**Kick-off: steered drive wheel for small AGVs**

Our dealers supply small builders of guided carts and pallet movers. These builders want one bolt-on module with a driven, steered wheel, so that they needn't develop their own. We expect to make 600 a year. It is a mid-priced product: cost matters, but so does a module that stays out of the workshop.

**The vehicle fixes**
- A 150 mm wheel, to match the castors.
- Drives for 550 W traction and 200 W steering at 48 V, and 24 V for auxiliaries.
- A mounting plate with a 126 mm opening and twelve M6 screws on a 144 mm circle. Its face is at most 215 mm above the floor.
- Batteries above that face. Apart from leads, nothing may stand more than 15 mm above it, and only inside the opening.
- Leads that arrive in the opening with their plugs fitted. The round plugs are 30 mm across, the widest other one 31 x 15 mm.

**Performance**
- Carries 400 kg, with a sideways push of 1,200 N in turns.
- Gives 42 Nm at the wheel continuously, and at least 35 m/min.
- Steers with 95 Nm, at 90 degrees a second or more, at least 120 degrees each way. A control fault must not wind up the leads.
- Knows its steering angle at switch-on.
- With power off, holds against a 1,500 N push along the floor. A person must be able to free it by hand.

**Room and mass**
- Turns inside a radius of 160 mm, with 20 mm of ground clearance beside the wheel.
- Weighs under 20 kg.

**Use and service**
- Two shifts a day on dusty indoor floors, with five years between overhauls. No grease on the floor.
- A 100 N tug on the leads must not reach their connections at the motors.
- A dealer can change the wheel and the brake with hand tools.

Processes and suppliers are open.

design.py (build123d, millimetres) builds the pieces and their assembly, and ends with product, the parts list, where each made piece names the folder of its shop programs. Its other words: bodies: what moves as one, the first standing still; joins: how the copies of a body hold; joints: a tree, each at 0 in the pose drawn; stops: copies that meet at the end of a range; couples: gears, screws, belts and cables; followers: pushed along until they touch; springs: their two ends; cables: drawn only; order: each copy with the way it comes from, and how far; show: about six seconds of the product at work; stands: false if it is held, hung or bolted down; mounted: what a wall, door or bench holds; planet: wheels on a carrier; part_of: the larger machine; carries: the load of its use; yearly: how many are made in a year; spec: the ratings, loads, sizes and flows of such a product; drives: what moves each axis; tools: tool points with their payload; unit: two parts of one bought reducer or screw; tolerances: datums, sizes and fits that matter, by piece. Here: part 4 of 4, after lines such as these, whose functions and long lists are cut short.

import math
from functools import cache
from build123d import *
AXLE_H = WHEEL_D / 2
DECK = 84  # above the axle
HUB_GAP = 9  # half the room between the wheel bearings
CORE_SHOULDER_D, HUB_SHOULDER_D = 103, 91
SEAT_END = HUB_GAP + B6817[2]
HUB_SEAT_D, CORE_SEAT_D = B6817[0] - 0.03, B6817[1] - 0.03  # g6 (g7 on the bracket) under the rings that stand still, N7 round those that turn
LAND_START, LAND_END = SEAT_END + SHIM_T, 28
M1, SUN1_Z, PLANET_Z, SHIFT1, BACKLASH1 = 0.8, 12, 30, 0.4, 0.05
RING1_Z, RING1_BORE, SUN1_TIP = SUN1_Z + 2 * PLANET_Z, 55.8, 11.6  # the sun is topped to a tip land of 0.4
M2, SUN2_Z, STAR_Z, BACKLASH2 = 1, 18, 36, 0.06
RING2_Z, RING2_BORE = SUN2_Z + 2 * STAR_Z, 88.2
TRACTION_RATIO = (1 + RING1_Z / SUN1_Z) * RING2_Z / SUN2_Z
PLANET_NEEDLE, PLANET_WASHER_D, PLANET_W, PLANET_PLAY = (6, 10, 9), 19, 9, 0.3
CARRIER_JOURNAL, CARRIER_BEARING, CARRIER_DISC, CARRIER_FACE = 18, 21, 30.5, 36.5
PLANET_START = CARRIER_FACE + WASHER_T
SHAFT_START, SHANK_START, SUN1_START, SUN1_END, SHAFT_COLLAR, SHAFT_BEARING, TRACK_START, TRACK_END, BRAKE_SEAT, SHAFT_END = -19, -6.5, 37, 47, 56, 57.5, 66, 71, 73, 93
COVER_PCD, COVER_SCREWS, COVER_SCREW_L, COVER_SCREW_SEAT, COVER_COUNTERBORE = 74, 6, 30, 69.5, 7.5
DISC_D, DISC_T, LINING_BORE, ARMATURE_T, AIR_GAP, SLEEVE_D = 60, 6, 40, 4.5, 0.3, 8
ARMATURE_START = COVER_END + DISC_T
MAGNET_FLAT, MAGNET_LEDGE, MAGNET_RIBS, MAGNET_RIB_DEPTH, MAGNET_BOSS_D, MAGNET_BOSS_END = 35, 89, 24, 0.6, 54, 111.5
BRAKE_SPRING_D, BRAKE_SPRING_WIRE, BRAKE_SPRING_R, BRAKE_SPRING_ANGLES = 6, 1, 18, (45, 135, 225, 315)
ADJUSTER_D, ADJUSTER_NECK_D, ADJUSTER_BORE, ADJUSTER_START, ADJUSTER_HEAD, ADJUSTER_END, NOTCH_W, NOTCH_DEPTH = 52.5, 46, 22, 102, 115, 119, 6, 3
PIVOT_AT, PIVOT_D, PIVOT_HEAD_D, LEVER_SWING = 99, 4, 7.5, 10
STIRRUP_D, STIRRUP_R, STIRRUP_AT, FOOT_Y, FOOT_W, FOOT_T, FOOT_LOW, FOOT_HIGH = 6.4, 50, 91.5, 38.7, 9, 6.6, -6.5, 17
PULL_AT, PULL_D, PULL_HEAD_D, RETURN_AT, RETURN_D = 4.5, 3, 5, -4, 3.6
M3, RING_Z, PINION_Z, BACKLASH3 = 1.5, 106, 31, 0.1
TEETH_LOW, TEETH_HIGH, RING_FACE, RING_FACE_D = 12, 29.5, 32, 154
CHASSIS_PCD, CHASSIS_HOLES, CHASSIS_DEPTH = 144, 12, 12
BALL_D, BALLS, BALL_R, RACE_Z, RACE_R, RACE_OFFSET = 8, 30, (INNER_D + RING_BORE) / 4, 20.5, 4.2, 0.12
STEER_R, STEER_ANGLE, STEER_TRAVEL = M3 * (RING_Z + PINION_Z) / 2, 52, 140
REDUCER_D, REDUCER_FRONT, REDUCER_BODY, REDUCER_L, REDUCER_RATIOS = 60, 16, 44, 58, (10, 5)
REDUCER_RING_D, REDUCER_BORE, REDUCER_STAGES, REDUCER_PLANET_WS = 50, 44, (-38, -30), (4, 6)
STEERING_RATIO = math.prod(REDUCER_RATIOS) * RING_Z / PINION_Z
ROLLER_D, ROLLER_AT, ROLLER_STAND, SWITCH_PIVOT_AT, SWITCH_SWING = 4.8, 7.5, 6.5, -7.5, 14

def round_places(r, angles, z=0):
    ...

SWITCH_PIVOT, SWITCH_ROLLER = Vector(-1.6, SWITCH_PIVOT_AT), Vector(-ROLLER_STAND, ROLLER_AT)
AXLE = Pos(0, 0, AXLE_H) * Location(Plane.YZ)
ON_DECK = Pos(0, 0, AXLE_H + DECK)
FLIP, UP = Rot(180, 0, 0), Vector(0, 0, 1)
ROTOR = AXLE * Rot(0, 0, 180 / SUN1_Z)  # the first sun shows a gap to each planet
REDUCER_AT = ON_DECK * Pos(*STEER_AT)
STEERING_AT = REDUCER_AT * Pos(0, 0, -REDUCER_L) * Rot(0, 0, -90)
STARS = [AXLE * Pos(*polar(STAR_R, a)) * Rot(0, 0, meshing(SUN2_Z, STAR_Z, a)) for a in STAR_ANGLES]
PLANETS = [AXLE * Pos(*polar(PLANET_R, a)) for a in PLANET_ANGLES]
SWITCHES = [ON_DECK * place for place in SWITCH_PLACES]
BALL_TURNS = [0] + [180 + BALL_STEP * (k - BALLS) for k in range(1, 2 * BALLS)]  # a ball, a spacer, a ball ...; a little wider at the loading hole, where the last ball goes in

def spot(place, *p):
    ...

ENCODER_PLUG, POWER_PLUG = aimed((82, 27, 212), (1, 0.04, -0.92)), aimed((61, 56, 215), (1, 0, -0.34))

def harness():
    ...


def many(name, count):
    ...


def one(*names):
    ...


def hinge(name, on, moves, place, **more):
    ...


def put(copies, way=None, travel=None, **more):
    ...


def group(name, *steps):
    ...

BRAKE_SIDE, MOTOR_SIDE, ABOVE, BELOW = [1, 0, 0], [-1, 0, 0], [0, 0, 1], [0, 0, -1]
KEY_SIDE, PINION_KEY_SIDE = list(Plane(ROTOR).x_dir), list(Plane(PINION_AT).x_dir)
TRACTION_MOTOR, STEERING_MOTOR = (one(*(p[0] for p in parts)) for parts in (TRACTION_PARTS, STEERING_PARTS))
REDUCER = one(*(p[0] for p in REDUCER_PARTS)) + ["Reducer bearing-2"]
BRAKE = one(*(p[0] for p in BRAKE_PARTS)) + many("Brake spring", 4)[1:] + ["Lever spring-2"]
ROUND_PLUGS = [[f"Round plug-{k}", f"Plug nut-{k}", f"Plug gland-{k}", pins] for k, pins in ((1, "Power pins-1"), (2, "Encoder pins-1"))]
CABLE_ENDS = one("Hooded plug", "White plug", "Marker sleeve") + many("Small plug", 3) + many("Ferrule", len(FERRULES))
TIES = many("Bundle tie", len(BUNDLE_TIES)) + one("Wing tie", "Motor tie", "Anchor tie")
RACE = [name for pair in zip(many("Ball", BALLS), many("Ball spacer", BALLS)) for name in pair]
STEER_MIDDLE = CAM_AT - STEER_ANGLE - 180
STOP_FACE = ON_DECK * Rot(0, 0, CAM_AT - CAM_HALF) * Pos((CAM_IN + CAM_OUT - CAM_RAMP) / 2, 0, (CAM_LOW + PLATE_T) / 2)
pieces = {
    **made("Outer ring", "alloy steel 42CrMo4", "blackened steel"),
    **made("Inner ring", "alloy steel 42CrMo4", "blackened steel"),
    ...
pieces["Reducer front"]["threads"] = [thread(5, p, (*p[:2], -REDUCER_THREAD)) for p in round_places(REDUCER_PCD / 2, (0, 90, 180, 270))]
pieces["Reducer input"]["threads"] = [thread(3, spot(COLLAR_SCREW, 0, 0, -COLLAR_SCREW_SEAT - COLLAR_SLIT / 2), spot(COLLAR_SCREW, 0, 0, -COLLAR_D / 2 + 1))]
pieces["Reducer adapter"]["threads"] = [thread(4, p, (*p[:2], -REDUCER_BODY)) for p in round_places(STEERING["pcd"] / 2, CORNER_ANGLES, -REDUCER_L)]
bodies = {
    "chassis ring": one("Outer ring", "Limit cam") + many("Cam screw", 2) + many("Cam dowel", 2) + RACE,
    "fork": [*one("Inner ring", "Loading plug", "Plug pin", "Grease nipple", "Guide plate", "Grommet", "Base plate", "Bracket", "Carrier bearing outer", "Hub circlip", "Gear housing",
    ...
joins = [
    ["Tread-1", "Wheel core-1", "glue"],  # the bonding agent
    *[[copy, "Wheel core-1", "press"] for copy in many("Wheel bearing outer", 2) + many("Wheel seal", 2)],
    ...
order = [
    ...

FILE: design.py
    put("@wheel", MOTOR_SIDE, 85),
    put(many("Star washer", 3), MOTOR_SIDE, 65),
    *[step for k in (1, 2, 3) for step in (group(f"star {k}", put(f"Star gear-{k}"), put(f"Star needle bearing-{k}", MOTOR_SIDE, 20)), put(f"@star {k}", MOTOR_SIDE, 65))],
    put(many("Star washer", 6)[3:], MOTOR_SIDE, 50),
    put(["Wheel bearing inner-2", "Wheel bearing outer-2"], MOTOR_SIDE, 50),
    put("Wheel seal-2", MOTOR_SIDE, 35),
    group("flange", put("Motor flange-1"), put("Coupling seal-1", BRAKE_SIDE, 15), put("Seal ring-2", BRAKE_SIDE, 25), put("Wheel shim-1", BRAKE_SIDE, 20)),
    put("@flange", MOTOR_SIDE, 50),
    put(many("Flange screw", 3), MOTOR_SIDE, 60),
    group("housing", put("Gear housing-1"), put("Housing O-ring-1", MOTOR_SIDE, 12)),
    put("@housing", BRAKE_SIDE, 30),
    group("cover", put("Gear cover-1"), put("Cover O-ring-1", MOTOR_SIDE, 12), put("Shaft seal-1", MOTOR_SIDE, 25),
          group("shaft", put("Input shaft-1"), put(one("Shaft bearing inner", "Shaft bearing outer"), BRAKE_SIDE, 40), put("Journal circlip-1", BRAKE_SIDE, 35)),
          put("@shaft", MOTOR_SIDE, 45), put("Cover circlip-1", MOTOR_SIDE, 85)),
    put("@cover", BRAKE_SIDE, 90),
    put(many("Cover screw", COVER_SCREWS), BRAKE_SIDE, 45),
    group("traction motor", put(TRACTION_MOTOR), put("Motor key-1", KEY_SIDE, 60),
          group("coupling", put("Coupling-1"), put("Coupling O-ring-1", MOTOR_SIDE, 25)), put("@coupling", BRAKE_SIDE, 25), put("Set screw-1", list(-Plane(ROTOR).y_dir), 50)),
    put("@traction motor", MOTOR_SIDE, 50),
    put(many("Traction motor screw", 4), MOTOR_SIDE, 100),
    put("Shaft circlip-1", BRAKE_SIDE, 25),
    put("Brake key-1", KEY_SIDE, 50),
    put("Brake hub-1", BRAKE_SIDE, 25),
    put("Shaft circlip-2", BRAKE_SIDE, 10),
    put(BRAKE, BRAKE_SIDE, 30),
    put(many("Brake screw", 3), BRAKE_SIDE, 60),
    group("steering unit", put("Base plate-1"), put(REDUCER, BELOW, 40), put("Pinion key-1", PINION_KEY_SIDE, 40), put(many("Reducer screw", 4), ABOVE, 45), put(STEERING_MOTOR, BELOW, 30),
          put(many("Steering motor screw", 4), BELOW, 90), put("Collar screw-1", [0, 1, 0], 45), put("Steering pinion-1", ABOVE, 30), put("Pinion circlip-1", ABOVE, 12),
          *[put([f"Limit switch-{k}", f"Switch lever-{k}"], ABOVE, 35) for k in (1, 2)], put(many("Switch screw", 4), ABOVE, 35),
          put("Sensor holder-1", BELOW, 20), put(many("Holder screw", 2), BELOW, 20), put("Home sensor-1", BELOW, 20), put("Sensor nut-1", BELOW, 25)),
    put("@steering unit", ABOVE, 170),
    group("slewing ring", put("Inner ring-1"), put("Ring seal-1", BELOW, 12), put("Ring seal-2", ABOVE, 12), put("Outer ring-1", ABOVE, 35),
          *[put(copy, BRAKE_SIDE, BALL_R, turn={"at": [0, 0, 0], "axis": ABOVE, "angle": -turn}) for copy, turn in list(zip(RACE, BALL_TURNS))[:0:-1]], put("Ball-1", BRAKE_SIDE, BALL_R),
          put("Loading plug-1", BRAKE_SIDE, 40), put("Plug pin-1", ABOVE, 30), put("Grease nipple-1", ABOVE, 15), put(many("Cam dowel", 2), BELOW, 15),
          put("Limit cam-1", BELOW, 15), put(many("Cam screw", 2), ABOVE, 40)),
    put("@slewing ring", ABOVE, 40),
    put(many("Ring screw", 6) + many("Short ring screw", 2), ABOVE, 50),
    put(many("Guide spacer", 4), ABOVE, 10),
    group("guide", put("Guide plate-1"), put("Grommet-1", ABOVE, 15)),
    put("@guide", ABOVE, 15),
    put(many("Guide screw", 4), ABOVE, 25),
    *[put(plug, BRAKE_SIDE, 90) for plug in ROUND_PLUGS],
    put(CABLE_ENDS, ABOVE, 60),
    put(TIES, in_place="tied"),
]

SEAT_MIDDLE, LAND_MIDDLE = (HUB_GAP + SEAT_END) / 2, (LAND_START + LAND_END) / 2

product = {
    "name": "AGV steer-and-drive wheel module",
    "yearly": 600,
    "pieces": pieces,
    "bodies": bodies,
    "joins": joins,
    # The seats of the wheel bearing and the seal rings are held closer than their process leaves them
    "tolerances": {
        "Bracket": {"features": [{"at": [SEAT_MIDDLE, 0, HUB_SEAT_D / 2], "size": "js7"}, {"at": [LAND_MIDDLE, 0, HUB_SHOULDER_D / 2], "size": "js7"}]},
        "Motor flange": {"features": [{"at": [HUB_SHOULDER_D / 2, 0, -LAND_MIDDLE], "size": "js7"}]},
    },
    "joints": [
        hinge("steer", "chassis ring", "fork", ON_DECK * Pos(0, 0, RACE_Z), range=[STEER_MIDDLE - STEER_TRAVEL, STEER_MIDDLE + STEER_TRAVEL]),
        hinge("wheel", "fork", "wheel", AXLE),
        *[hinge(f"star {k + 1}", "fork", f"star {k + 1}", place) for k, place in enumerate(STARS)],
        hinge("carrier", "fork", "carrier", AXLE * Pos(0, 0, CARRIER_BEARING)),
        *[hinge(f"planet {k + 1}", "carrier", f"planet {k + 1}", place * Pos(0, 0, PLANET_START + PLANET_W / 2)) for k, place in enumerate(PLANETS)],
        hinge("traction rotor", "fork", "traction rotor", AXLE * Pos(0, 0, SHAFT_BEARING)),
        hinge("pinion", "fork", "pinion", REDUCER_AT),
        hinge("reducer carrier", "fork", "reducer carrier", REDUCER_AT * Pos(0, 0, REDUCER_STAGES[0])),
        hinge("steering rotor", "fork", "steering rotor", STEERING_AT),
        hinge("brake release", "fork", "brake lever", AXLE * Pos(0, 0, PIVOT_AT) * Rot(0, 90, 0), range=[0, LEVER_SWING], holds_by="hand"),
        {"name": "armature", "type": "slide", "on": "fork", "moves": "armature", "at": [ARMATURE_START, 0, AXLE_H], "axis": BRAKE_SIDE, "range": [0, AIR_GAP]},
        *[hinge(f"limit {k + 1}", "fork", f"switch lever {k + 1}", place * Pos(SWITCH_PIVOT) * FLIP, range=[0, SWITCH_SWING]) for k, place in enumerate(SWITCHES)],
        # The round plugs hang on cables that bend along their length
        *[{**hinge(name, "fork", name, place, slack=True), "type": "ball"} for name, place in (("power plug", POWER_PLUG), ("encoder plug", ENCODER_PLUG))],
    ],
    "couples": [
        *[{"follows": f"star {k}", "drive": "wheel", "ratio": RING2_Z / STAR_Z, "between": [f"Star gear-{k}", "Wheel core-1"]} for k in (1, 2, 3)],
        {"follows": "carrier", "drive": "star 1", "ratio": -STAR_Z / SUN2_Z, "between": ["Carrier-1", "Star gear-1"]},
        *[{"follows": f"planet {k}", "drive": "carrier", "ratio": -RING1_Z / PLANET_Z, "between": [f"Planet-{k}", "Gear housing-1"], "planet": True} for k in (1, 2, 3)],
        {"follows": "traction rotor", "drive": "carrier", "ratio": 1 + RING1_Z / SUN1_Z, "between": ["Input shaft-1", "Planet-1"], "planet": True},
        {"follows": "pinion", "drive": "steer", "ratio": RING_Z / PINION_Z, "between": ["Steering pinion-1", "Outer ring-1"], "planet": True},
        {"follows": "reducer carrier", "drive": "pinion", "ratio": REDUCER_RATIOS[1], "between": ["Reducer carrier-1", "Reducer output-1"], "unit": True},
        {"follows": "steering rotor", "drive": "reducer carrier", "ratio": REDUCER_RATIOS[0], "between": ["Reducer input-1", "Reducer carrier-1"], "unit": True},
    ],
    "followers": [
        {"joint": "armature", "between": ["Brake armature-1", "Brake lever-1"], "toward": -1},
        *[{"joint": f"limit {k}", "between": [f"Switch lever-{k}", "Limit cam-1"], "toward": -1} for k in (1, 2)],
    ],
    "stops": [
        {"joint": "brake release", "at": 0, "between": ["Brake lever-1", "Brake body-1"]},
        {"joint": "brake release", "at": LEVER_SWING, "between": ["Brake lever-1", "Brake body-1"]},
    ],
    "springs": [
        *[{"copy": f"Brake spring-{k + 1}", "from": ["fork", list(spot(AXLE, x, y, ADJUSTER_START))], "to": ["armature", list(spot(AXLE, x, y, z))]}
          for k, (x, y, z) in enumerate(round_places(BRAKE_SPRING_R, BRAKE_SPRING_ANGLES, ARMATURE_START + ARMATURE_T))],
        *[{"copy": f"Lever spring-{k + 1}", "from": ["fork", list(spot(AXLE, side * FOOT_Y, RETURN_AT, MAGNET_LEDGE))], "to": ["brake lever", list(spot(AXLE, side * FOOT_Y, RETURN_AT, PIVOT_AT - FOOT_W / 2))]}
          for k, side in enumerate((1, -1))],
    ],
    # Traction: seals and grease take 0.3 Nm of the motor's 1.75, which leaves 1.45 x 35 x 0.94 = 48 Nm at the wheel, and 118 of its 3.9 Nm at the plug's 30 A.
    # Steering: 0.64 Nm x 171 x 0.87, and twice that at 10 A; the reducer gives 28 and 56 Nm for it.
    "drives": [
        {"joint": "wheel", "by": ["Traction stator-1", "Traction rotor-1"], "rated": 42, "peak": 114, "speed": round(3000 * 6 / TRACTION_RATIO), "brake": True},
        {"joint": "steer", "by": ["Steering stator-1", "Steering rotor-1"], "rated": 95, "peak": 190, "speed": round(3000 * 6 / STEERING_RATIO), "brake": False},
    ],
    # The drives, fuses and stop circuit are the vehicle's; the cables end in the plugs on top.
    # 48 V, 13.5 A (30 peak), traction drive -> four-pin SP21 (30 A) -> 4 x 1.5 mm2 -> traction motor U, V, W, PE
    # 5 V, 0.2 A, traction drive -> nine-pin SP21 -> screened pairs -> traction encoder
    # 48 V, 5.1 A (10 peak), steering drive -> white four-way plug -> 4 x 1 mm2 -> steering motor U, V, W, PE
    # 5 V, 0.2 A, steering drive -> D-sub 9 -> screened pairs -> absolute encoder; 3.6 V, 0.1 mA, the drive's back-up cell -> blue and black pair -> the same cable
    # 24 V, 0.85 A, the traction drive's brake output, with a suppressor -> red and black pair -> brake coil
    # 24 V, 20 mA, steering drive's inputs -> three small plugs -> two normally closed limit switches (two cores each) and the home sensor (three)
    # The vehicle's stop button takes both drives' torque off and drops the brake coil, so that the springs close the brake.
    "cables": harness(),
    "order": order,
    "show": [
        {"move": {"wheel": 180}, "seconds": 1.2, "steady": True},
        {"move": {"steer": -170, "wheel": 400}, "seconds": 1.8},
        {"move": {"steer": 40, "wheel": 640}, "seconds": 2.1},
        {"move": {"steer": 0, "wheel": 720}, "seconds": 0.6},
        {"move": {"brake release": LEVER_SWING}, "seconds": 0.4},
        {"move": {"brake release": 0}, "seconds": 0.4},
    ],
    "tools": [{"on": "Outer ring-1", "at": [0, 0, AXLE_H + DECK + RING_FACE], "payload_kg": 400}],
    "stands": False,
    "mounted": ["Outer ring-1"],
    "part_of": "automated guided vehicle",
    "carries": [{"on": ["Tread-1"], "newtons": 4000, "way": ABOVE}],
    "spec": {"grams": 17000, "volts": 48, "watts": 770, "mates": [["Outer ring-1", f"PCD {CHASSIS_PCD}"]],
             "loads": [{"joint": "wheel", "newton_metres": 42}, {"joint": "steer", "newton_metres": 95},
                       {"on": "Limit cam-1", "newtons": 2700, "way": list(Plane(STOP_FACE).y_dir), "at": list(STOP_FACE.position)}]},  # the hard stop at peak torque
}
